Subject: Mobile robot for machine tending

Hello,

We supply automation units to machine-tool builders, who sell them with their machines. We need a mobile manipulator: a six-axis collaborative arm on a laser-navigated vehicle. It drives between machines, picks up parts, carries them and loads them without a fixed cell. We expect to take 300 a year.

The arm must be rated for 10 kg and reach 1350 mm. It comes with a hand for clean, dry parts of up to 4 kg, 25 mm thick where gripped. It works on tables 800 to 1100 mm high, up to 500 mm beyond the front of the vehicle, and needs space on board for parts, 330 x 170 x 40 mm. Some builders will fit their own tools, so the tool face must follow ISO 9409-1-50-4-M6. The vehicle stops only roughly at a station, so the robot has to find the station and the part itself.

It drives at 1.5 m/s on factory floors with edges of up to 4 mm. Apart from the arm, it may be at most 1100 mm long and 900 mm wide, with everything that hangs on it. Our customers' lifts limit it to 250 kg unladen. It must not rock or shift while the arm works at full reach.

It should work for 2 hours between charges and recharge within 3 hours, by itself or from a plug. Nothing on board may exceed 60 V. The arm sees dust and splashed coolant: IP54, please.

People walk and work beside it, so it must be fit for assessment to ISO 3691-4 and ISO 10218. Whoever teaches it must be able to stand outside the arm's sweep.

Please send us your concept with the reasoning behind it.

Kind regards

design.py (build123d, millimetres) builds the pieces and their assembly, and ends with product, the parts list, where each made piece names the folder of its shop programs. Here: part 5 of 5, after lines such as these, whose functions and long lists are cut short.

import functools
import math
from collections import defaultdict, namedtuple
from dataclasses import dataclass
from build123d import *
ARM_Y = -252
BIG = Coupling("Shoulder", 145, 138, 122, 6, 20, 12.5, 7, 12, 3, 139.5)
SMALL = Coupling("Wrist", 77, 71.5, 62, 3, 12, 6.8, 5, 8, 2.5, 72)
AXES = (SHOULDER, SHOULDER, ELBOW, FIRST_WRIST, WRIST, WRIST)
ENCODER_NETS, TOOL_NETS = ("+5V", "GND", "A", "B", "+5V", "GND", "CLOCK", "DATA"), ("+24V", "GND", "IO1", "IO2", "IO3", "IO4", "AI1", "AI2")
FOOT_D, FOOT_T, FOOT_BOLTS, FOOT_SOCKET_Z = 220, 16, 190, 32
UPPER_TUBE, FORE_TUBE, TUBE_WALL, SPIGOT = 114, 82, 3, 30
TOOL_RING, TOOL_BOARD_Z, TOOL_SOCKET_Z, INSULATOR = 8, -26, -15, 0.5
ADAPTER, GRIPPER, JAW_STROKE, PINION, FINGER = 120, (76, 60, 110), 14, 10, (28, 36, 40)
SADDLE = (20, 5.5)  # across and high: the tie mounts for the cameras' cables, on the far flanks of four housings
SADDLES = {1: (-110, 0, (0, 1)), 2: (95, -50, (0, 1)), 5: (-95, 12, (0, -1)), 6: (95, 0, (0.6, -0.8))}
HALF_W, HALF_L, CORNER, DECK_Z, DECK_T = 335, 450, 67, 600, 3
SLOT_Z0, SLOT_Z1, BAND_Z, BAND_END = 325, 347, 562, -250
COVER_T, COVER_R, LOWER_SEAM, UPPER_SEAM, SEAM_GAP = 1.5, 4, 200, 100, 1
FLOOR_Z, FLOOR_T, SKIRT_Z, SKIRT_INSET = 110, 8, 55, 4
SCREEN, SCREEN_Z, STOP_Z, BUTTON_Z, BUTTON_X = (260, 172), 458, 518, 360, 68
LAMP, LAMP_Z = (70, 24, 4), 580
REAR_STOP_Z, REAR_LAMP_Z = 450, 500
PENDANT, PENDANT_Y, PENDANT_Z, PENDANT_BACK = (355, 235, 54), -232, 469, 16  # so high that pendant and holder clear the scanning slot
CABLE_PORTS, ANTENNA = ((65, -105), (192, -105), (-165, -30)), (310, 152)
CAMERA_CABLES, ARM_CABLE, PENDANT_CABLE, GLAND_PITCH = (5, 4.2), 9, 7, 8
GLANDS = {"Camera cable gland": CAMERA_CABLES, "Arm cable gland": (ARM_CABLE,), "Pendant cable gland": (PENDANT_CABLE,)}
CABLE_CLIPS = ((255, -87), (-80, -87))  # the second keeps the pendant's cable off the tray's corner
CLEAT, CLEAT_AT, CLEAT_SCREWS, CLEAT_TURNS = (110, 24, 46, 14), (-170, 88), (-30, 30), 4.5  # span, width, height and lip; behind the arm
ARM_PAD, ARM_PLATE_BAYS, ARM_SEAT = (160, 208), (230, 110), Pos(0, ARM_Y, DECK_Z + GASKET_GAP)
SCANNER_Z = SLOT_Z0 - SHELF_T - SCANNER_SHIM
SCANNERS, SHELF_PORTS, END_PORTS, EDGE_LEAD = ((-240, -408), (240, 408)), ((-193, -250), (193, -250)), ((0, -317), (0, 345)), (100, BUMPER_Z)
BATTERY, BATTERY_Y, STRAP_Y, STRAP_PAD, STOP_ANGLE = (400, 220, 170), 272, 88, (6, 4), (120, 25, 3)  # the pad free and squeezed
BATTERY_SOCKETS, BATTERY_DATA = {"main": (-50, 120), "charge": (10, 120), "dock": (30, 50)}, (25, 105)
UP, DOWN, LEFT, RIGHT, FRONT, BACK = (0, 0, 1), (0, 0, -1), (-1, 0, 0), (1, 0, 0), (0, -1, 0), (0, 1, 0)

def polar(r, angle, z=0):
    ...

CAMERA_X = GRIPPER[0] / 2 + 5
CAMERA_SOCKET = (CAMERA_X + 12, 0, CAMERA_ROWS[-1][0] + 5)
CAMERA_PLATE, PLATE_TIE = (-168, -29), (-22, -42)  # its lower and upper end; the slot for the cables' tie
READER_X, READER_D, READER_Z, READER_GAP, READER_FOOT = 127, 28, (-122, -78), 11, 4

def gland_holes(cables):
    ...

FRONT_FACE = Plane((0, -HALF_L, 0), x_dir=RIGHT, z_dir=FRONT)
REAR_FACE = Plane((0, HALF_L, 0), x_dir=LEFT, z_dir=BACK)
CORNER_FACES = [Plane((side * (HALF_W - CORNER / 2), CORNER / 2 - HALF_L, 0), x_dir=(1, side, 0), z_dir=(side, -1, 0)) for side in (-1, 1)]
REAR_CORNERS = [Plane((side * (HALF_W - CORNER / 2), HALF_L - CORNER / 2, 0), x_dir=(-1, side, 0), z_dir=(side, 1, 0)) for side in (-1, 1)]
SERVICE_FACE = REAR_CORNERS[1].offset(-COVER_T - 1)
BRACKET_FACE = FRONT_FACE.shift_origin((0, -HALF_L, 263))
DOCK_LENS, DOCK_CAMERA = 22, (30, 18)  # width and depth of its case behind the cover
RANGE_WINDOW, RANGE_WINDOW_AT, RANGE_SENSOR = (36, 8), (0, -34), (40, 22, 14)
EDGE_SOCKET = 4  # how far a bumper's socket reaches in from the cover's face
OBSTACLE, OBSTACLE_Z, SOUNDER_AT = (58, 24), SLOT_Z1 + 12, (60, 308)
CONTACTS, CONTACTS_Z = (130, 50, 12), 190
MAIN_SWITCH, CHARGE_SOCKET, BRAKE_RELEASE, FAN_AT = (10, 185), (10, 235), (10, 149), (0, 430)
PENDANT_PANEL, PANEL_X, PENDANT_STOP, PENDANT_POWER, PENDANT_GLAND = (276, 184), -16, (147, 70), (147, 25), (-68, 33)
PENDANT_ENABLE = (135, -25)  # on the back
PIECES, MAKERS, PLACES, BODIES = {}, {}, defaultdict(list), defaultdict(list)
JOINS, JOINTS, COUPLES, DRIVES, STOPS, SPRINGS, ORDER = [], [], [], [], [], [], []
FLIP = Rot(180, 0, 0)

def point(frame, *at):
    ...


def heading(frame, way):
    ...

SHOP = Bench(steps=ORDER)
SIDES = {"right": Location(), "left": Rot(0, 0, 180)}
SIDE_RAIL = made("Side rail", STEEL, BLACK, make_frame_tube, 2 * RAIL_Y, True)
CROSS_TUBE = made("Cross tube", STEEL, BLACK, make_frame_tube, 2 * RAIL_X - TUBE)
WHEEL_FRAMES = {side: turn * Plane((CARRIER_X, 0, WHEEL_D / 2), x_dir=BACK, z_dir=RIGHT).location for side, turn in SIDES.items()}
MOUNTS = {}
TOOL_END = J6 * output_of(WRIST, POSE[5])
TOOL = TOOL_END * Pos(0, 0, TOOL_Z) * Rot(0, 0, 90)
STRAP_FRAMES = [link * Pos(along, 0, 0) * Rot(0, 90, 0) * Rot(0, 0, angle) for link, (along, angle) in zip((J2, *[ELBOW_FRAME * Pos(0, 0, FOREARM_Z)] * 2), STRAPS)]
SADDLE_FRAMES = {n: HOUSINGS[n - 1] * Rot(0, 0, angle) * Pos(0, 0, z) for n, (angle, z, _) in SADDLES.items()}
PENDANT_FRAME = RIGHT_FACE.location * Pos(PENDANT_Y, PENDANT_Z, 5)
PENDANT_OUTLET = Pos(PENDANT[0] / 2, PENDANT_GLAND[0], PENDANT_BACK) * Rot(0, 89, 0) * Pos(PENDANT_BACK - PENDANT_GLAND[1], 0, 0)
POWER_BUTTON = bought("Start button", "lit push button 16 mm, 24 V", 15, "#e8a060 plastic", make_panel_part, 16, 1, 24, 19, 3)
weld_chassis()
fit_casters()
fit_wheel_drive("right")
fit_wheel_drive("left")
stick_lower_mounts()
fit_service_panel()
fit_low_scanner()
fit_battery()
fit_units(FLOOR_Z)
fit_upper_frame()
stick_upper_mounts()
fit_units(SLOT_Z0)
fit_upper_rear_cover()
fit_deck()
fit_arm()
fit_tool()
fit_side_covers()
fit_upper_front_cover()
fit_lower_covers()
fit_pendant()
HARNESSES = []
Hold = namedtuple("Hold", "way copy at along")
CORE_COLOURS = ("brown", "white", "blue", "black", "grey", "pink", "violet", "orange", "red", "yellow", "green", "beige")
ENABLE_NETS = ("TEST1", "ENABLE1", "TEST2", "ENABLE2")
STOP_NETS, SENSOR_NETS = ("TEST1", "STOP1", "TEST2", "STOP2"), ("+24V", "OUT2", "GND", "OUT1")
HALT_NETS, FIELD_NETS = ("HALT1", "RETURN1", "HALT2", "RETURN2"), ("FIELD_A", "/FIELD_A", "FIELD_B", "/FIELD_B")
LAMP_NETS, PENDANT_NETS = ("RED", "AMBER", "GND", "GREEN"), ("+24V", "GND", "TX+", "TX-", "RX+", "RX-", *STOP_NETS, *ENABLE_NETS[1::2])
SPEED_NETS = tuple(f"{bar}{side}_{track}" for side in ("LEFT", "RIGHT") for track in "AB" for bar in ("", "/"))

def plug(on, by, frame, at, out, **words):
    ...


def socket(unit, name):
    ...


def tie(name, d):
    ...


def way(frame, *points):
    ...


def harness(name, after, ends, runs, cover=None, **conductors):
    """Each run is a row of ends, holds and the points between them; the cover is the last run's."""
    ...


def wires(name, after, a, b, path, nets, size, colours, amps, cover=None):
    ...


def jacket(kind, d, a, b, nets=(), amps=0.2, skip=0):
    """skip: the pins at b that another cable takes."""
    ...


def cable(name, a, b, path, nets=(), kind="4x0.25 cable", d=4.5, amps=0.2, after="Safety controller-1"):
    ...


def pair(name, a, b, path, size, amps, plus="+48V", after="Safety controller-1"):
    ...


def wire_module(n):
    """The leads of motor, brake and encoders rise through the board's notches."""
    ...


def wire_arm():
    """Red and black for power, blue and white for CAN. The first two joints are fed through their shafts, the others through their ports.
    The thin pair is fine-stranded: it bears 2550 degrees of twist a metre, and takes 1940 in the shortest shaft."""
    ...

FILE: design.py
# ---------------------------------------------------------------- outside the arm
def wire_outside():
    cable("Gripper", plug("Tool socket-1", "M8 8", TOOL_END, (-9.4 - SMALL.d / 2, 0, TOOL_SOCKET_Z), LEFT), plug("Gripper-1", "M8 8", TOOL, (0, GRIPPER[1] / 2 + 6, -ADAPTER - 30), BACK),
          way(TOOL, (0, 115, -20), (0, 110, -110)), TOOL_NETS, "8x0.14 cable", 4.8, 0.8, "@hand")
    upper, near, far = (Hold("by", copy, point(frame, d / 2 + 9, 0, 0), heading(frame, UP))
                        for copy, frame, d in zip(("Upper arm cable strap-1", "Forearm cable strap-1", "Forearm cable strap-2"), STRAP_FRAMES, (UPPER_TUBE, FORE_TUBE, FORE_TUBE)))
    net, serial, arm, pendant = (Hold("by", f"{name}-1", [x + dx, y, DECK_Z - 0.5], UP) for (name, cables), (x, y) in zip(GLANDS.items(), CABLE_PORTS) for dx in gland_holes(cables))
    x, y = CABLE_PORTS[0]
    breakout = Hold(None, None, [x, y, DECK_Z + 30], UP)
    ends = {"net": socket("Arm controller", "camera"), "serial": socket("Arm controller", "reader"),
            "camera": plug("Depth camera-1", "M12 8", TOOL, CAMERA_SOCKET, UP, exit=heading(TOOL, polar(1, -35))),
            "reader": plug("Code reader-1", "M8 4", TOOL, (READER_X, 0, READER_Z[1] + 5), UP, exit=heading(TOOL, BACK))}
    # The cables are held on every link, so that each loop takes the turn of one joint only, and the plugs take none. Beside the upper arm they bow out by the slack that J3's travel takes.
    shoulder, lift, first, second = (Hold("tie", MOUNTS[n][0], point(SADDLE_FRAMES[n], AXES[n - 1].d / 2 + SADDLE[1] + 4.8, 0, 0), heading(SADDLE_FRAMES[n], (0, *along)))
                                     for n, (_, _, along) in SADDLES.items())
    hand = Hold("tie", "Camera plate-1", point(TOOL, CAMERA_X - 2.5, -GRIPPER[1] / 2 - 4.8, PLATE_TIE[1]), heading(TOOL, DOWN))
    harness("Cameras", "@hand", ends,
            [["net", net, breakout], ["serial", serial, breakout],
             [breakout, (x - 3, y + 8, 690), (25, -35, 735), (-30, -60, 680), (-5, -140, 680), shoulder, (-5, -155, 850), (-70, -90, 850), (-70, -80, 780), (-95, -160, 760), lift,
              (-195, -178, 810), (-165, -200, 890), upper, (-148, -168, 1085), (-138, -80, 1195), (-90, -160, 1325), near, far,
              *way(TOOL, (150, -200, -15), (130, -150, -70), (70, -170, -100), (20, -200, -40), (0, -165, 35)), first,
              *way(TOOL, (10, -60, 35), (70, -45, 30), (125, -40, 70), (115, -35, 135), (65, -30, 140)), second,
              *way(TOOL, (65, 35, 55), (110, 25, 25), (115, -35, 25), (65, -45, 15)), hand],
             [hand, *way(TOOL, (48, -40, -90), (85, -50, -132), (135, -55, -120), (148, -50, -75), (115, -38, -42)), "camera"],
             [hand, *way(TOOL, (45, -50, -100), (70, -55, -200), (120, -35, -285), (160, 20, -250), (155, 60, -150), (135, 55, -70)), "reader"]],
            cables=[jacket("blue Cat5e robot cable", CAMERA_CABLES[0], "net", "camera"), jacket("4x0.14 robot cable", CAMERA_CABLES[1], "serial", "reader", ("+24V", "A", "GND", "B"))])
    x, y = CABLE_PORTS[1]
    cable("Arm", plug("Arm socket-1", "M23 6", ARM_SEAT, (BIG.d / 2 + 81.5, 0, FOOT_SOCKET_Z), RIGHT, drawn="Arm plug-1"), socket("Arm controller", "arm"),
          [(x + 18, ARM_Y + 45, DECK_Z + 34), (x + 8, y - 50, DECK_Z + 62), (x + 1, y - 6, DECK_Z + 40), arm], (), "4x1.5 + 2x0.25 hybrid cable", ARM_CABLE, 5, "@hand")
    # Out of its clips and off the cleat, the pendant's cable is 3 m long, so that whoever teaches stands outside the arm's sweep. Its screen ends on the plug's shell and the controller's case.
    (x, y), cleat = CABLE_PORTS[2], Pos(*CLEAT_AT, DECK_Z)
    clips = [Hold("by", f"Cable clip-{n}", [*at, DECK_Z + PENDANT_CABLE + 1], RIGHT) for n, at in enumerate(CABLE_CLIPS, 1)]
    turns = way(cleat, *[polar(CLEAT[0] / 2 + PENDANT_CABLE, a, CLEAT[2] - 6 - (PENDANT_CABLE + 0.6) * a / 360) for a in range(0, int(360 * CLEAT_TURNS) + 1, 30)])
    cable("Pendant", plug("Pendant socket-1", "M12 12", PENDANT_FRAME * PENDANT_OUTLET, (0, 0, 6), UP), socket("Arm controller", "pendant"),
          [(382, 63, 390), (406, 116, 445), (402, 68, 525), (374, -25, 566), (340, -70, 608), *clips, (-114, -76, 613), (-126, -42, 620), (-112, 10, 635), *turns, (x - 62, y + 80, 622), (x - 42, y + 38, 655), (x - 8, y + 7, 642), pendant],
          PENDANT_NETS, "6x2x0.14 screened twisted-pair pendant cable", PENDANT_CABLE, 0.7, "@hand")

def wire_pendant():
    """Socket and buttons plug into the back of the panel"""
    x, z = PANEL_X + PENDANT_PANEL[0] / 2 - 30, PENDANT[2] - 18
    for name, frame, at, y, nets in (("socket", PENDANT_OUTLET, (0, 0, -10), PENDANT_GLAND[0], PENDANT_NETS),
                                     ("stop button", Pos(*PENDANT_STOP), (0, 0, z - 2), PENDANT_STOP[1], STOP_NETS), ("power button", Pos(*PENDANT_POWER), (0, 0, z - 2), PENDANT_POWER[1], SENSOR_NETS),
                                     ("enabling switch", Pos(*PENDANT_ENABLE) * FLIP, (0, 0, -12), PENDANT_ENABLE[1], ENABLE_NETS)):
        wires(f"Pendant {name}", "Pendant socket-1", plug(f"Pendant {name}-1", "lead", PENDANT_FRAME * frame, at, DOWN, row=list(UP), pitch=1.1),
              plug("Pendant panel-1", f"JST PH {len(nets)}", PENDANT_FRAME, (x, y, z), DOWN, row=list(UP), keyed="label", fitted_in_place=True),
              way(PENDANT_FRAME, (x + 18, y, z - 18)), nets, "AWG26 PTFE", CORE_COLOURS, 0.6)


# ---------------------------------------------------------------- vehicle
def along_posts(side, z):
    """Two ties, on the outer faces of the upper frame's posts."""
    return [tie((side, k, z), 6) for k in (1, 2)]


def through(port, dx, dy):
    return [(port[0] + dx, port[1] + dy, SLOT_Z0 + z) for z in (-20, 15)]


def wire_power():
    corner = SERVICE_FACE.location
    battery = {name: plug("Battery-1", "SB50" if name == "main" else "XT90", Pos(0, BATTERY_Y, FLOOR_Z), (BATTERY[0] / 2 + 8, y, z), RIGHT, row=list(BACK), keyed="label")
               for name, (y, z) in BATTERY_SOCKETS.items()}
    ends = {"battery": battery["main"], "fuses": socket("Fuse box", "battery"), "switch": plug("Main switch-1", "screw", corner, (*MAIN_SWITCH, -25), DOWN, row=list(UP), pitch=10, amps=63, mm2=16)}
    rear, middle, front = (tie(name, 13) for name in ("rear", "middle", "front"))
    harness("Battery", "Converter-1", ends,
            [["battery", (272, 195, 255), rear], ["switch", (245, 350, 190), (285, 260, 240), rear], [rear, middle, front], [front, (288, -270, 270), (245, -318, 235), "fuses"]],
            wires=[["+BATTERY", "battery.1", "switch.1", "10 mm2 silicone red", 38], ["+48V", "switch.2", "fuses.1", "10 mm2 silicone red", 38], ["GND", "battery.2", "fuses.2", "10 mm2 silicone black", 38]])
    pair("Charge", plug("Charge socket-1", "screw", corner, (*CHARGE_SOCKET, -25), DOWN, row=list(UP), pitch=8, amps=30, mm2=6), battery["charge"],
         [(255, 365, 238), (265, 315, 235)], 6, 24, "+CHARGE", "Converter-1")
    # The contact plate's lead has a loop that lets the rear cover stand clear, with its plug at the battery in reach.
    pair("Dock", plug("Contact plate-1", "lead", REAR_FACE.location, (0, CONTACTS_Z, -5), DOWN, row=list(UP), pitch=8), battery["dock"],
         [(35, 412, 195), (75, 412, 285), (125, 412, 285), (160, 412, 170), (205, 402, 135), (245, 365, 135), (258, 328, 152)], 6, 24, "+DOCK", "Converter-1")
    pair("Contactor", socket("Fuse box", "contactor"), socket("Contactor", "in"), [(175, -240, 245)], 10, 35, after="Converter-1")
    pair("Converter", socket("Fuse box", "converter"), socket("Converter", "in"), [(120, -320, 195), (10, -320, 195)], 1.5, 5, after="Converter-1")
    pair("Wheel supply", socket("Contactor", "wheels"), socket("Wheel drive", "in"), [(120, -226, 215), (55, -229, 210)], 4, 18, after="Converter-1")
    pair("Wheel logic", socket("Converter", "wheels"), socket("Wheel drive", "logic"), [(-60, -262, 205)], 1.5, 1.5, "+24V", "Converter-1")
    ties = [tie(("release", k), 4.5) for k in range(5)]
    cable("Brake release", plug("Brake release-1", "screw", corner, (*BRAKE_RELEASE, -24), DOWN, row=list(UP), pitch=3), socket("Wheel drive", "release"),
          [(268, 378, 149), (286, 320, 128), ties[0], (275, 165, 145), (260, 135, 215), *ties[1:3], (245, -135, 205), (215, -140, 135), *ties[3:], (-135, -140, 150), (-145, -160, 208)],
          ("+24V", "RELEASE1", "+24V", "RELEASE2"), after="Converter-1")
    pair("Arm supply", socket("Contactor", "arm"), socket("Arm controller", "in"),
         [*through(SHELF_PORTS[1], 4, 10), (232, -222, 455), tie("supply", 11), (225, -20, 505), (165, 22, 515)], 6, 15)
    pair("24 V", socket("Converter", "out"), socket("Safety controller", "in"), [(-140, -290, 215), *through(SHELF_PORTS[0], 12, -3), (-175, -245, 410), (-140, -238, 425)], 1.5, 8, "+24V")
    pair("PC supply", socket("Safety controller", "pc"), socket("Navigation PC", "in"), [(-150, -203, 425), (-222, -192, 420), *along_posts(-1, 420), (-220, 162, 422), (-160, 170, 428)], 1.5, 3.5, "+24V")
    pair("Arm logic", socket("Safety controller", "logic"), socket("Arm controller", "logic"), [(5, -192, 465), (5, -125, 485)], 1.5, 3, "+24V")
    for n, side in enumerate(SIDES, 1):
        for z, kind, by, nets, text, amps in ((-100, "motor", "M12 power 4", ("U", "V", "W", "PE"), "4x1.0 flex cable", 8),
                                              (-135, "encoder", "M12 8", ("+5V", "GND", "A", "/A", "B", "/B", "+24V", "BRAKE"), "8x0.25 screened flex cable", 0.4)):
            a, b = plug(f"Wheel motor-{n}", by, WHEEL_FRAMES[side], (0, 38, z), BACK), socket("Wheel drive", f"{side} {kind}")
            cable(f"{side} wheel {kind}", a, b, [((a["at"][0] + b["at"][0]) / 2, b["at"][1] / 2, 275)], nets, text, 6.5, amps, "Converter-1")


def wire_corner(name, n, face, stop_z, lamp_z, from_stop, from_lamp, onward):
    """A corner's stop button and lamp each have their own cable, and share the ties and the plug at the safety controller."""
    ends = {"stop": plug(f"Stop button-{n}", "M8 4", face.location, (0, stop_z, -28), DOWN, keyed="straight plug"),
            "lamp": plug(f"Signal lamp-{n}", "M8 4", face.location, (0, lamp_z, -10), DOWN, exit=list(DOWN), keyed="angled plug"), "b": socket("Safety controller", name)}
    fork = tie(name, 8)
    harness(name, "Safety controller-1", ends, [["stop", *from_stop, fork], ["lamp", *from_lamp, fork], [fork, *onward, "b"]],
            cables=[jacket("4x0.25 cable", 4.5, "stop", "b", STOP_NETS), jacket("4x0.14 cable", 3.8, "lamp", "b", LAMP_NETS, 0.05, len(STOP_NETS))])


def wire_signals():
    safety, pc, front = functools.partial(socket, "Safety controller"), functools.partial(socket, "Navigation PC"), FRONT_FACE.location
    patch, eight = dict(kind="grey Cat5e cable", d=5), dict(kind="8x0.14 cable", d=4.8)
    cable("Coils", socket("Contactor", "coils"), safety("coils"), [*through(SHELF_PORTS[1], -12, 0), (176, -245, 410), (142, -238, 428)], ("COIL1", "COIL2", "GND", "MIRROR"))
    cable("Arm stop", safety("arm"), socket("Arm controller", "safety"), [(-25, -192, 470), (-25, -125, 490)], STOP_NETS + HALT_NETS, **eight)
    cable("Wheel safety", socket("Wheel drive", "safety"), safety("wheels"), [(10, -250, 235), (150, -270, 268), *through(SHELF_PORTS[1], 6, -15), (180, -255, 455), (85, -240, 460)],
          HALT_NETS + SPEED_NETS, "12x0.14 screened twisted cable", 6, 0.05)
    cable("Battery CAN", plug("Battery-1", "M8 4", Pos(0, BATTERY_Y, FLOOR_Z), (BATTERY_DATA[0], BATTERY[1] / 2 + 2, BATTERY_DATA[1]), BACK), pc("battery"),
          [(22, 436, 245), (12, 405, 298), *through(END_PORTS[1], 4, 8), (20, 335, 440), (30, 275, 450)], ("CANH", "CANL", "GND"), "3x0.25 twisted cable")
    cable("Arm network", socket("Arm controller", "net"), pc("arm"), [(-60, 105, 505), (-60, 180, 470)], **patch)
    cable("Wheel CAN", socket("Wheel drive", "can"), pc("can"), [(-165, -232, 230), *through(SHELF_PORTS[0], -5, 10), (-225, -215, 428), *along_posts(-1, 440), (-220, 190, 442), (-165, 205, 438)],
          ("CANH", "CANL", "GND"), "3x0.25 twisted cable")
    cable("Safety network", safety("net"), pc("safety"), [(-115, -225, 455), (-215, -205, 460), *along_posts(-1, 460), (-225, 215, 460), (-165, 240, 450)], **patch)
    cable("Screen", plug("Touchscreen-1", "RJ45", front, (-90, SCREEN_Z + 30, -28), DOWN, row=list(RIGHT)), pc("screen"), [(-130, -310, 485), (-222, -220, 480), *along_posts(-1, 480), (-205, 190, 480), (-125, 205, 465)], **patch)
    cable("Docking camera", plug("Docking camera-1", "M12 8", BRACKET_FACE.location, (0, 0, -COVER_T - DOCK_CAMERA[1] - 4), DOWN), pc("dock"),
          [(-2, -345, 270), *through(END_PORTS[0], -4, -9), (-15, -322, 460), (-90, -285, 505), (-215, -210, 500), *along_posts(-1, 500), (-210, 215, 500), (-125, 240, 475)], **patch)
    data = [plug(f"Laser scanner-{n}", "M12 8", turn, (SCANNERS[0][0], SCANNERS[0][1] + 34, SCANNER_Z - 44), BACK) for n, turn in enumerate(SIDES.values(), 2)]
    cable("front scan", data[0], pc("front scan"), [(-228, -292, 281), *through(SHELF_PORTS[0], -12, -12), (-225, -250, 470), (-240, -205, 520), *along_posts(-1, 520), (-205, 215, 520), (-90, 240, 490)], **patch)
    cable("rear scan", data[1], pc("rear scan"), [(215, 290, 296), (120, 300, 298), (40, 322, 294), *through(END_PORTS[1], 3, -9), (0, 322, 425), (0, 275, 455)], **patch)
    cable("Antenna", plug("Antenna-1", "SMA", Pos(*ANTENNA, DECK_Z), (0, 0, -12), DOWN), pc("antenna"), [(295, 160, 530), (155, 183, 450)], (), "coax RG316", 2.5, 0.05)
    wires("Fan", "Safety controller-1", plug("Fan-1", "JST XH 2", REAR_FACE.location, (FAN_AT[0] - 40, FAN_AT[1], -14), LEFT, row=list(UP)), pc("fan"), [(75, 410, 430), (62, 275, 425)],
          ("+24V", "GND"), "AWG24", ("red", "black"), 0.1, "twisted")
    for n, (side, name) in enumerate(((-1, "left"), (1, "right")), 1):
        wire_corner(f"{name} stop", n + 2, CORNER_FACES[n - 1], STOP_Z, LAMP_Z, [(side * 248, -352, 500)], [(side * 292, -385, 540), (side * 275, -342, 500)], [(side * 145, -295, 460)])
        wire_corner(f"rear {name} stop", n, REAR_CORNERS[n - 1], REAR_STOP_Z, REAR_LAMP_Z, [(side * 215, 365, 450), (side * 180, 385, 420)], [(side * 250, 412, 450), (side * 195, 400, 405)],
                    [*[tie((side, k, 400), 8) for k in (2, 1)], (side * 205, -182, 398), (side * 120, -165, 410), (side * 60, -180, 432)])
    for side, name, copy in ((-1, "start", "Start button-1"), (1, "key", "Key switch-1")):
        cable(name, plug(copy, "M8 4", front, (side * BUTTON_X, BUTTON_Z, -24), DOWN), safety(name), [(side * 75, -345, 390), (side * 82, -295, 425)], SENSOR_NETS)
    cable("Obstacle sensor", plug("Obstacle sensor-1", "M8 4", front, (0, OBSTACLE_Z, -5), DOWN), safety("obstacle"), [(20, -375, 368), (45, -340, 405), (50, -295, 428)], SENSOR_NETS)
    cable("Range sensor", plug("Range sensor-1", "M8 4", BRACKET_FACE.location, (0, RANGE_WINDOW_AT[1] + 5, -COVER_T - RANGE_SENSOR[2] - 6.5), DOWN), safety("range"),
          [(0, -340, 245), *through(END_PORTS[0], -1, 0), (-8, -312, 410), (-14, -285, 425)], SENSOR_NETS)
    cable("Sounder", plug("Sounder-1", "M8 4", front, (*SOUNDER_AT, -24), DOWN, exit=list(DOWN), keyed="angled plug"), safety("sounder"),
          [(52, -385, 258), (20, -325, 262), *through(END_PORTS[0], 5, 8), (3, -300, 430), (0, -262, 448)], ("+24V", "TONE2", "GND", "TONE1"))
    cable("low scanner", plug("Laser scanner-1", "M12 8", PLACES["Laser scanner"][0], (34, 0, -44), RIGHT), safety("low scanner"),
          [(-100, -385, 175), (-40, -325, 250), *through(END_PORTS[0], -6, 8), (-22, -300, 425), (-31, -262, 442)], SENSOR_NETS + FIELD_NETS, **eight)
    scans = ([(-90, -398, 272), (-30, -335, 275), *through(END_PORTS[0], -11, -2), (-30, -315, 405), (-44, -288, 420)],
             [(120, 395, 300), (50, 360, 299), *through(END_PORTS[1], 11, 0), (45, 340, 415), (205, 250, 440), *along_posts(1, 440)[::-1], (210, -200, 445), (115, -215, 440)])
    edges = ([(92, -390, 150), (35, -335, 255), *through(END_PORTS[0], 10, -5), (14, -315, 410), (15, -287, 425)],
             [(-92, 402, 150), (-50, 410, 270), (-20, 375, 299), *through(END_PORTS[1], -8, 2), (15, 362, 385), (120, 310, 405), (210, 255, 420), *along_posts(1, 420)[::-1], (218, -190, 420), (150, -203, 425)])
    for n, (name, turn) in enumerate(zip(("front", "rear"), SIDES.values())):
        cable(f"{name} scanner", plug(f"Laser scanner-{n + 2}", "M12 8", turn, (SCANNERS[0][0] + 34, SCANNERS[0][1], SCANNER_Z - 44), RIGHT), safety(f"{name} scanner"), scans[n], SENSOR_NETS + FIELD_NETS, **eight)
        cable(f"{name} edge", plug(f"{name.title()} safety edge-1", "M8 4", turn * front, (*EDGE_LEAD, -EDGE_SOCKET), DOWN, keyed="label"), safety(f"{name} edge"), edges[n], STOP_NETS)


for module in range(6):
    wire_module(module)
wire_arm()
wire_outside()
wire_pendant()
wire_power()
wire_signals()

OVER_TRAY = {"J1": -74, "J2": -35, "J3": 72, "J4": 37}
SHOW = [{"move": {"roll": 400}, "seconds": 1},
        {"move": {"J1": 120, "J2": 25, "J3": 35, "J4": 60, "J5": -25, "J6": 90}, "seconds": 1.4},
        {"move": {"right jaw": JAW_STROKE}, "seconds": 0.4},
        {"move": {"J1": 0, "J2": -15, "J3": 40, "J4": 25, "J5": 0, "J6": 0}, "seconds": 1},
        {"move": {**OVER_TRAY, "J6": -90}, "seconds": 0.8},
        {"move": {"J2": -25, "J3": 82, "J4": 57}, "seconds": 0.5},
        {"move": {"right jaw": 0}, "seconds": 0.4},
        {"move": OVER_TRAY, "seconds": 0.4},
        {"move": {"J1": 0, "J2": 0, "J3": 0, "J4": 0, "J6": 0}, "seconds": 0.9}]


def copies(name):
    return [place * MAKERS[name]() for place in PLACES[name]]


def with_threads(name):
    """A piece's entry, with its threads unless it is a standard part."""
    entry, threads = PIECES[name], MAKERS[name]().drawing["threads"]
    return {**entry, "threads": threads} if threads and ("grams" in entry or "folder" in entry) else entry


if __name__ == "__main__":
    assembly = Compound(children=[
        *copies("Floor plate"),  # Floor plate
        *copies("Skirt"),  # Skirt
        *copies("Front skirt"),  # Front skirt
        *copies("Service panel"),  # Service panel
        *copies("Side rail"),  # Side rail
        *copies("Lower post"),  # Lower post
        *copies("Cross tube"),  # Cross tube
        *copies("Chassis lug"),  # Chassis lug
        *copies("Rivet nut M4"),  # Rivet nut M4
        *copies("Rivet nut M6"),  # Rivet nut M6
        *copies("Tie mount"),  # Tie mount
        *copies("Caster plate"),  # Caster plate
        *copies("Caster fork"),  # Caster fork
        *copies("Caster wheel"),  # Caster wheel
        *copies("Cap screw M6x12"),  # Cap screw M6x12
        *copies("Guide post"),  # Guide post
        *copies("Cap screw M8x20"),  # Cap screw M8x20
        *copies("Wheel carrier"),  # Wheel carrier
        *copies("Guide bush"),  # Guide bush
        *copies("Cap screw M4x10"),  # Cap screw M4x10
        *copies("Bump stop"),  # Bump stop
        *copies("Wheel motor"),  # Wheel motor
        *copies("Gearbox output"),  # Gearbox output
        *copies("Cap screw M6x20"),  # Cap screw M6x20
        *copies("Drive wheel"),  # Drive wheel
        *copies("Cap screw M6x25"),  # Cap screw M6x25
        *copies("Wheel spring"),  # Wheel spring
        *copies("Spring bridge"),  # Spring bridge
        *copies("Wheel guard"),  # Wheel guard
        *copies("Bridge stay"),  # Bridge stay
        *copies("Post washer"),  # Post washer
        *copies("Battery stop"),  # Battery stop
        *copies("Cap screw M6x10"),  # Cap screw M6x10
        *copies("Battery"),  # Battery
        *copies("Battery strap"),  # Battery strap
        *copies("Battery pad"),  # Battery pad
        *copies("Fuse box"),  # Fuse box
        *copies("Cap screw M4x8"),  # Cap screw M4x8
        *copies("Contactor"),  # Contactor
        *copies("Wheel drive"),  # Wheel drive
        *copies("Converter"),  # Converter
        *copies("Shelf"),  # Shelf
        *copies("Upper post"),  # Upper post
        *copies("Post lug"),  # Post lug
        *copies("Upstand"),  # Upstand
        *copies("Bay seal"),  # Bay seal
        *copies("Outrigger"),  # Outrigger
        *copies("Cover rail"),  # Cover rail
        *copies("Front strut"),  # Front strut
        *copies("Rear strut"),  # Rear strut
        *copies("Arm plate"),  # Arm plate
        *copies("Arm pad"),  # Arm pad
        *copies("Deck rail"),  # Deck rail
        *copies("Scanner shim"),  # Scanner shim
        *copies("Laser scanner"),  # Laser scanner
        *copies("Low scanner plate"),  # Low scanner plate
        *copies("Button screw M4x12"),  # Button screw M4x12
        *copies("Grommet 60"),  # Grommet 60
        *copies("Grommet 40"),  # Grommet 40
        *copies("Button screw M6x16"),  # Button screw M6x16
        *copies("Cap screw M8x25"),  # Cap screw M8x25
        *copies("Arm controller"),  # Arm controller
        *copies("Cap screw M4x14"),  # Cap screw M4x14
        *copies("Navigation PC"),  # Navigation PC
        *copies("Safety controller"),  # Safety controller
        *copies("Upper rear cover"),  # Upper rear cover
        *copies("Rear soffit"),  # Rear soffit
        *copies("Fan"),  # Fan
        *copies("Button screw M4x10"),  # Button screw M4x10
        *copies("Deck"),  # Deck
        *copies("Tray"),  # Tray
        *copies("Nut M4"),  # Nut M4
        *copies("Antenna"),  # Antenna
        *copies("Panel nut M16"),  # Panel nut M16
        *copies("Camera cable gland"),  # Camera cable gland
        *copies("Arm cable gland"),  # Arm cable gland
        *copies("Pendant cable gland"),  # Pendant cable gland
        *copies("Cable cleat"),  # Cable cleat
        *copies("Cable clip"),  # Cable clip
        *copies("Button screw M8x16"),  # Button screw M8x16
        *copies("Foot gasket"),  # Foot gasket
        *copies("Dowel 8x28"),  # Dowel 8x28
        *copies("Foot"),  # Foot
        *copies("Cap screw M10x30"),  # Cap screw M10x30
        *copies("Arm socket"),  # Arm socket
        *copies("Arm plug"),  # Arm plug
        *copies("Shoulder housing"),  # Shoulder housing
        *copies("Shoulder stator"),  # Shoulder stator
        *copies("Wave washer 47"),  # Wave washer 47
        *copies("Shoulder rotor shaft"),  # Shoulder rotor shaft
        *copies("Shoulder rotor"),  # Shoulder rotor
        *copies("Bearing 6005 inner ring"),  # Bearing 6005 inner ring
        *copies("Bearing 6005 outer ring"),  # Bearing 6005 outer ring
        *copies("Shaft seal 15"),  # Shaft seal 15
        *copies("Shoulder end plate"),  # Shoulder end plate
        *copies("Grommet 10"),  # Grommet 10
        *copies("Standoff M4x50"),  # Standoff M4x50
        *copies("Shaft seal 25"),  # Shaft seal 25
        *copies("Shoulder circular spline"),  # Shoulder circular spline
        *copies("Shoulder wave generator"),  # Shoulder wave generator
        *copies("Shoulder flexspline"),  # Shoulder flexspline
        *copies("Cap screw M6x55"),  # Cap screw M6x55
        *copies("Shoulder output flange"),  # Shoulder output flange
        *copies("Cap screw M8x16"),  # Cap screw M8x16
        *copies("Arm shaft hub"),  # Arm shaft hub
        *copies("Shoulder output shaft"),  # Shoulder output shaft
        *copies("Cap screw M3x8"),  # Cap screw M3x8
        *copies("Arm clutch plate"),  # Arm clutch plate
        *copies("Arm clutch backing ring"),  # Arm clutch backing ring
        *copies("Arm friction washer"),  # Arm friction washer
        *copies("Arm brake star"),  # Arm brake star
        *copies("J1 clutch spring"),  # J1 clutch spring
        *copies("Shoulder clutch spring"),  # Shoulder clutch spring
        *copies("Arm motor encoder ring"),  # Arm motor encoder ring
        *copies("Snap ring 24"),  # Snap ring 24
        *copies("Brake pin"),  # Brake pin
        *copies("Brake spring"),  # Brake spring
        *copies("Standoff M3x11"),  # Standoff M3x11
        *copies("Arm encoder carrier"),  # Arm encoder carrier
        *copies("Bearing F6702 outer ring"),  # Bearing F6702 outer ring
        *copies("Bearing F6702 inner ring"),  # Bearing F6702 inner ring
        *copies("Motor read head"),  # Motor read head
        *copies("Output read head"),  # Output read head
        *copies("Cap screw M2x12"),  # Cap screw M2x12
        *copies("Brake solenoid"),  # Brake solenoid
        *copies("Arm output encoder ring"),  # Arm output encoder ring
        *copies("Set screw M2x3"),  # Set screw M2x3
        *copies("Heat block"),  # Heat block
        *copies("Cap screw M3x16"),  # Cap screw M3x16
        *copies("Thermal pad"),  # Thermal pad
        *copies("Arm drive board"),  # Arm drive board
        *copies("Button screw M3x6"),  # Button screw M3x6
        *copies("Board tie mount"),  # Board tie mount
        *copies("Shoulder wire liner"),  # Shoulder wire liner
        *copies("Hex screw M6x20"),  # Hex screw M6x20
        *copies("Cap screw M3x5"),  # Cap screw M3x5
        *copies("Shoulder sliding ring"),  # Shoulder sliding ring
        *copies("Shoulder seal band"),  # Shoulder seal band
        *copies("Shoulder cone"),  # Shoulder cone
        *copies("Upper arm tube"),  # Upper arm tube
        *copies("Upper arm end"),  # Upper arm end
        *copies("Link pin"),  # Link pin
        *copies("Elbow housing"),  # Elbow housing
        *copies("Elbow stator"),  # Elbow stator
        *copies("Wave washer 37"),  # Wave washer 37
        *copies("Elbow rotor shaft"),  # Elbow rotor shaft
        *copies("Elbow rotor"),  # Elbow rotor
        *copies("Bearing 6805 inner ring"),  # Bearing 6805 inner ring
        *copies("Bearing 6805 outer ring"),  # Bearing 6805 outer ring
        *copies("Elbow end plate"),  # Elbow end plate
        *copies("Elbow circular spline"),  # Elbow circular spline
        *copies("Elbow wave generator"),  # Elbow wave generator
        *copies("Elbow flexspline"),  # Elbow flexspline
        *copies("Cap screw M5x25"),  # Cap screw M5x25
        *copies("Elbow output flange"),  # Elbow output flange
        *copies("Elbow output shaft"),  # Elbow output shaft
        *copies("Elbow clutch spring"),  # Elbow clutch spring
        *copies("Elbow wire liner"),  # Elbow wire liner
        *copies("Hex screw M5x18"),  # Hex screw M5x18
        *copies("Elbow sliding ring"),  # Elbow sliding ring
        *copies("Elbow seal band"),  # Elbow seal band
        *copies("Elbow bend"),  # Elbow bend
        *copies("Forearm tube"),  # Forearm tube
        *copies("Elbow bend band"),  # Elbow bend band
        *copies("Wrist cone"),  # Wrist cone
        *copies("First wrist housing"),  # First wrist housing
        *copies("First wrist stator"),  # First wrist stator
        *copies("Wave washer 26"),  # Wave washer 26
        *copies("First wrist rotor shaft"),  # First wrist rotor shaft
        *copies("First wrist rotor"),  # First wrist rotor
        *copies("Bearing 6803 inner ring"),  # Bearing 6803 inner ring
        *copies("Bearing 6803 outer ring"),  # Bearing 6803 outer ring
        *copies("Shaft seal 10"),  # Shaft seal 10
        *copies("First wrist end plate"),  # First wrist end plate
        *copies("Grommet 6"),  # Grommet 6
        *copies("Cap screw M3x10"),  # Cap screw M3x10
        *copies("Standoff M3x42"),  # Standoff M3x42
        *copies("Shaft seal 17"),  # Shaft seal 17
        *copies("First wrist circular spline"),  # First wrist circular spline
        *copies("First wrist wave generator"),  # First wrist wave generator
        *copies("First wrist flexspline"),  # First wrist flexspline
        *copies("Cap screw M4x20"),  # Cap screw M4x20
        *copies("First wrist output flange"),  # First wrist output flange
        *copies("Cap screw M4x12"),  # Cap screw M4x12
        *copies("Wrist shaft hub"),  # Wrist shaft hub
        *copies("First wrist output shaft"),  # First wrist output shaft
        *copies("Cap screw M2x5"),  # Cap screw M2x5
        *copies("Wrist clutch plate"),  # Wrist clutch plate
        *copies("Wrist clutch backing ring"),  # Wrist clutch backing ring
        *copies("Wrist friction washer"),  # Wrist friction washer
        *copies("Wrist brake star"),  # Wrist brake star
        *copies("First wrist clutch spring"),  # First wrist clutch spring
        *copies("Wrist motor encoder ring"),  # Wrist motor encoder ring
        *copies("Snap ring 16"),  # Snap ring 16
        *copies("Wrist encoder carrier"),  # Wrist encoder carrier
        *copies("Bearing F6700 outer ring"),  # Bearing F6700 outer ring
        *copies("Bearing F6700 inner ring"),  # Bearing F6700 inner ring
        *copies("Wrist output encoder ring"),  # Wrist output encoder ring
        *copies("Wrist drive board"),  # Wrist drive board
        *copies("Wrist tie mount"),  # Wrist tie mount
        *copies("First wrist wire liner"),  # First wrist wire liner
        *copies("Hex screw M4x14"),  # Hex screw M4x14
        *copies("Cap screw M2.5x5"),  # Cap screw M2.5x5
        *copies("Forearm sliding ring"),  # Forearm sliding ring
        *copies("Forearm seal band"),  # Forearm seal band
        *copies("Wrist housing"),  # Wrist housing
        *copies("Wrist stator"),  # Wrist stator
        *copies("Wrist rotor shaft"),  # Wrist rotor shaft
        *copies("Wrist rotor"),  # Wrist rotor
        *copies("Wrist end plate"),  # Wrist end plate
        *copies("Wrist circular spline"),  # Wrist circular spline
        *copies("Wrist wave generator"),  # Wrist wave generator
        *copies("Wrist flexspline"),  # Wrist flexspline
        *copies("Wrist output flange"),  # Wrist output flange
        *copies("Cap screw M3x12"),  # Cap screw M3x12
        *copies("Wrist output shaft"),  # Wrist output shaft
        *copies("Wrist clutch spring"),  # Wrist clutch spring
        *copies("Wrist wire liner"),  # Wrist wire liner
        *copies("Hex screw M3x12"),  # Hex screw M3x12
        *copies("Wrist sliding ring"),  # Wrist sliding ring
        *copies("Wrist seal band"),  # Wrist seal band
        *copies("Tool flange"),  # Tool flange
        *copies("Tool board insulator"),  # Tool board insulator
        *copies("Tool board"),  # Tool board
        *copies("Cap screw M2.5x6"),  # Cap screw M2.5x6
        *copies("Tool socket"),  # Tool socket
        *copies("Tool ring"),  # Tool ring
        *copies("Shoulder cap gasket"),  # Shoulder cap gasket
        *copies("Shoulder cap"),  # Shoulder cap
        *copies("Elbow cap gasket"),  # Elbow cap gasket
        *copies("Elbow cap"),  # Elbow cap
        *copies("First wrist cap gasket"),  # First wrist cap gasket
        *copies("First wrist cap"),  # First wrist cap
        *copies("Wrist cap gasket"),  # Wrist cap gasket
        *copies("Wrist cap"),  # Wrist cap
        *copies("Upper arm cable strap"),  # Upper arm cable strap
        *copies("Forearm cable strap"),  # Forearm cable strap
        *copies("Dowel 6x12"),  # Dowel 6x12
        *copies("Tool adapter"),  # Tool adapter
        *copies("Cap screw M6x16"),  # Cap screw M6x16
        *copies("Gripper"),  # Gripper
        *copies("Gripper jaw"),  # Gripper jaw
        *copies("Gripper pinion"),  # Gripper pinion
        *copies("Gripper flange"),  # Gripper flange
        *copies("Finger"),  # Finger
        *copies("Finger pad"),  # Finger pad
        *copies("Cap screw M4x16"),  # Cap screw M4x16
        *copies("Cap screw M3x20"),  # Cap screw M3x20
        *copies("Shoulder cable saddle"),  # Shoulder cable saddle
        *copies("Wrist cable saddle"),  # Wrist cable saddle
        *copies("Camera plate"),  # Camera plate
        *copies("Depth camera"),  # Depth camera
        *copies("Code reader"),  # Code reader
        *copies("Cap screw M5x14"),  # Cap screw M5x14
        *copies("Side cover"),  # Side cover
        *copies("Sill strip"),  # Sill strip
        *copies("Button screw M4x16"),  # Button screw M4x16
        *copies("Upper front cover"),  # Upper front cover
        *copies("Front soffit"),  # Front soffit
        *copies("Touchscreen"),  # Touchscreen
        *copies("Touchscreen glass"),  # Touchscreen glass
        *copies("Cap screw M4x6"),  # Cap screw M4x6
        *copies("Start button"),  # Start button
        *copies("Key switch"),  # Key switch
        *copies("Stop button"),  # Stop button
        *copies("Signal lamp"),  # Signal lamp
        *copies("Panel nut M22"),  # Panel nut M22
        *copies("Pendant holder"),  # Pendant holder
        *copies("Hanger stud"),  # Hanger stud
        *copies("Edge band"),  # Edge band
        *copies("Lower front cover"),  # Lower front cover
        *copies("Sensor bracket"),  # Sensor bracket
        *copies("Obstacle sensor"),  # Obstacle sensor
        *copies("Docking camera"),  # Docking camera
        *copies("Docking lens"),  # Docking lens
        *copies("Range sensor"),  # Range sensor
        *copies("Sounder"),  # Sounder
        *copies("Lower rear cover"),  # Lower rear cover
        *copies("Main switch"),  # Main switch
        *copies("Brake release"),  # Brake release
        *copies("Charge socket"),  # Charge socket
        *copies("Contact strip"),  # Contact strip
        *copies("Contact plate"),  # Contact plate
        *copies("Bumper rail"),  # Bumper rail
        *copies("Bumper corner rail"),  # Bumper corner rail
        *copies("Front safety edge"),  # Front safety edge
        *copies("Rear safety edge"),  # Rear safety edge
        *copies("Tail post"),  # Tail post
        *copies("Pendant fascia"),  # Pendant fascia
        *copies("Pendant stop collar"),  # Pendant stop collar
        *copies("Pendant shell"),  # Pendant shell
        *copies("Pendant panel"),  # Pendant panel
        *copies("Pendant panel glass"),  # Pendant panel glass
        *copies("Pendant stop button"),  # Pendant stop button
        *copies("Pendant power button"),  # Pendant power button
        *copies("Pendant socket"),  # Pendant socket
        *copies("Pendant back"),  # Pendant back
        *copies("Pendant enabling switch"),  # Pendant enabling switch
        *copies("Tapping screw"),  # Tapping screw
    ])
    product = {
        "name": "Mobile manipulator: six-axis collaborative arm on a laser-navigated vehicle",
        "yearly": 300,
        "pieces": {name: with_threads(name) for name in PIECES},
        "bodies": dict(BODIES), "joins": JOINS, "joints": JOINTS, "stops": STOPS, "couples": COUPLES, "springs": SPRINGS, "drives": DRIVES,
        "rolls": {"along": list(FRONT), "wheels": [["right wheel", "Drive wheel-1"], ["left wheel", "Drive wheel-2"], *[[f"caster {k} wheel", f"Caster wheel-{k}"] for k in (1, 2, 3, 4)]]},
        "tools": [{"on": "Tool flange-1", "at": point(TOOL, 0, 0, 0), "payload_kg": 10}],
        "harnesses": HARNESSES, "order": ORDER, "show": SHOW,
        "spec": {"grams": 200000, "volts": 48, "mates": [["Tool flange-1", "PCD 50"]]},
    }
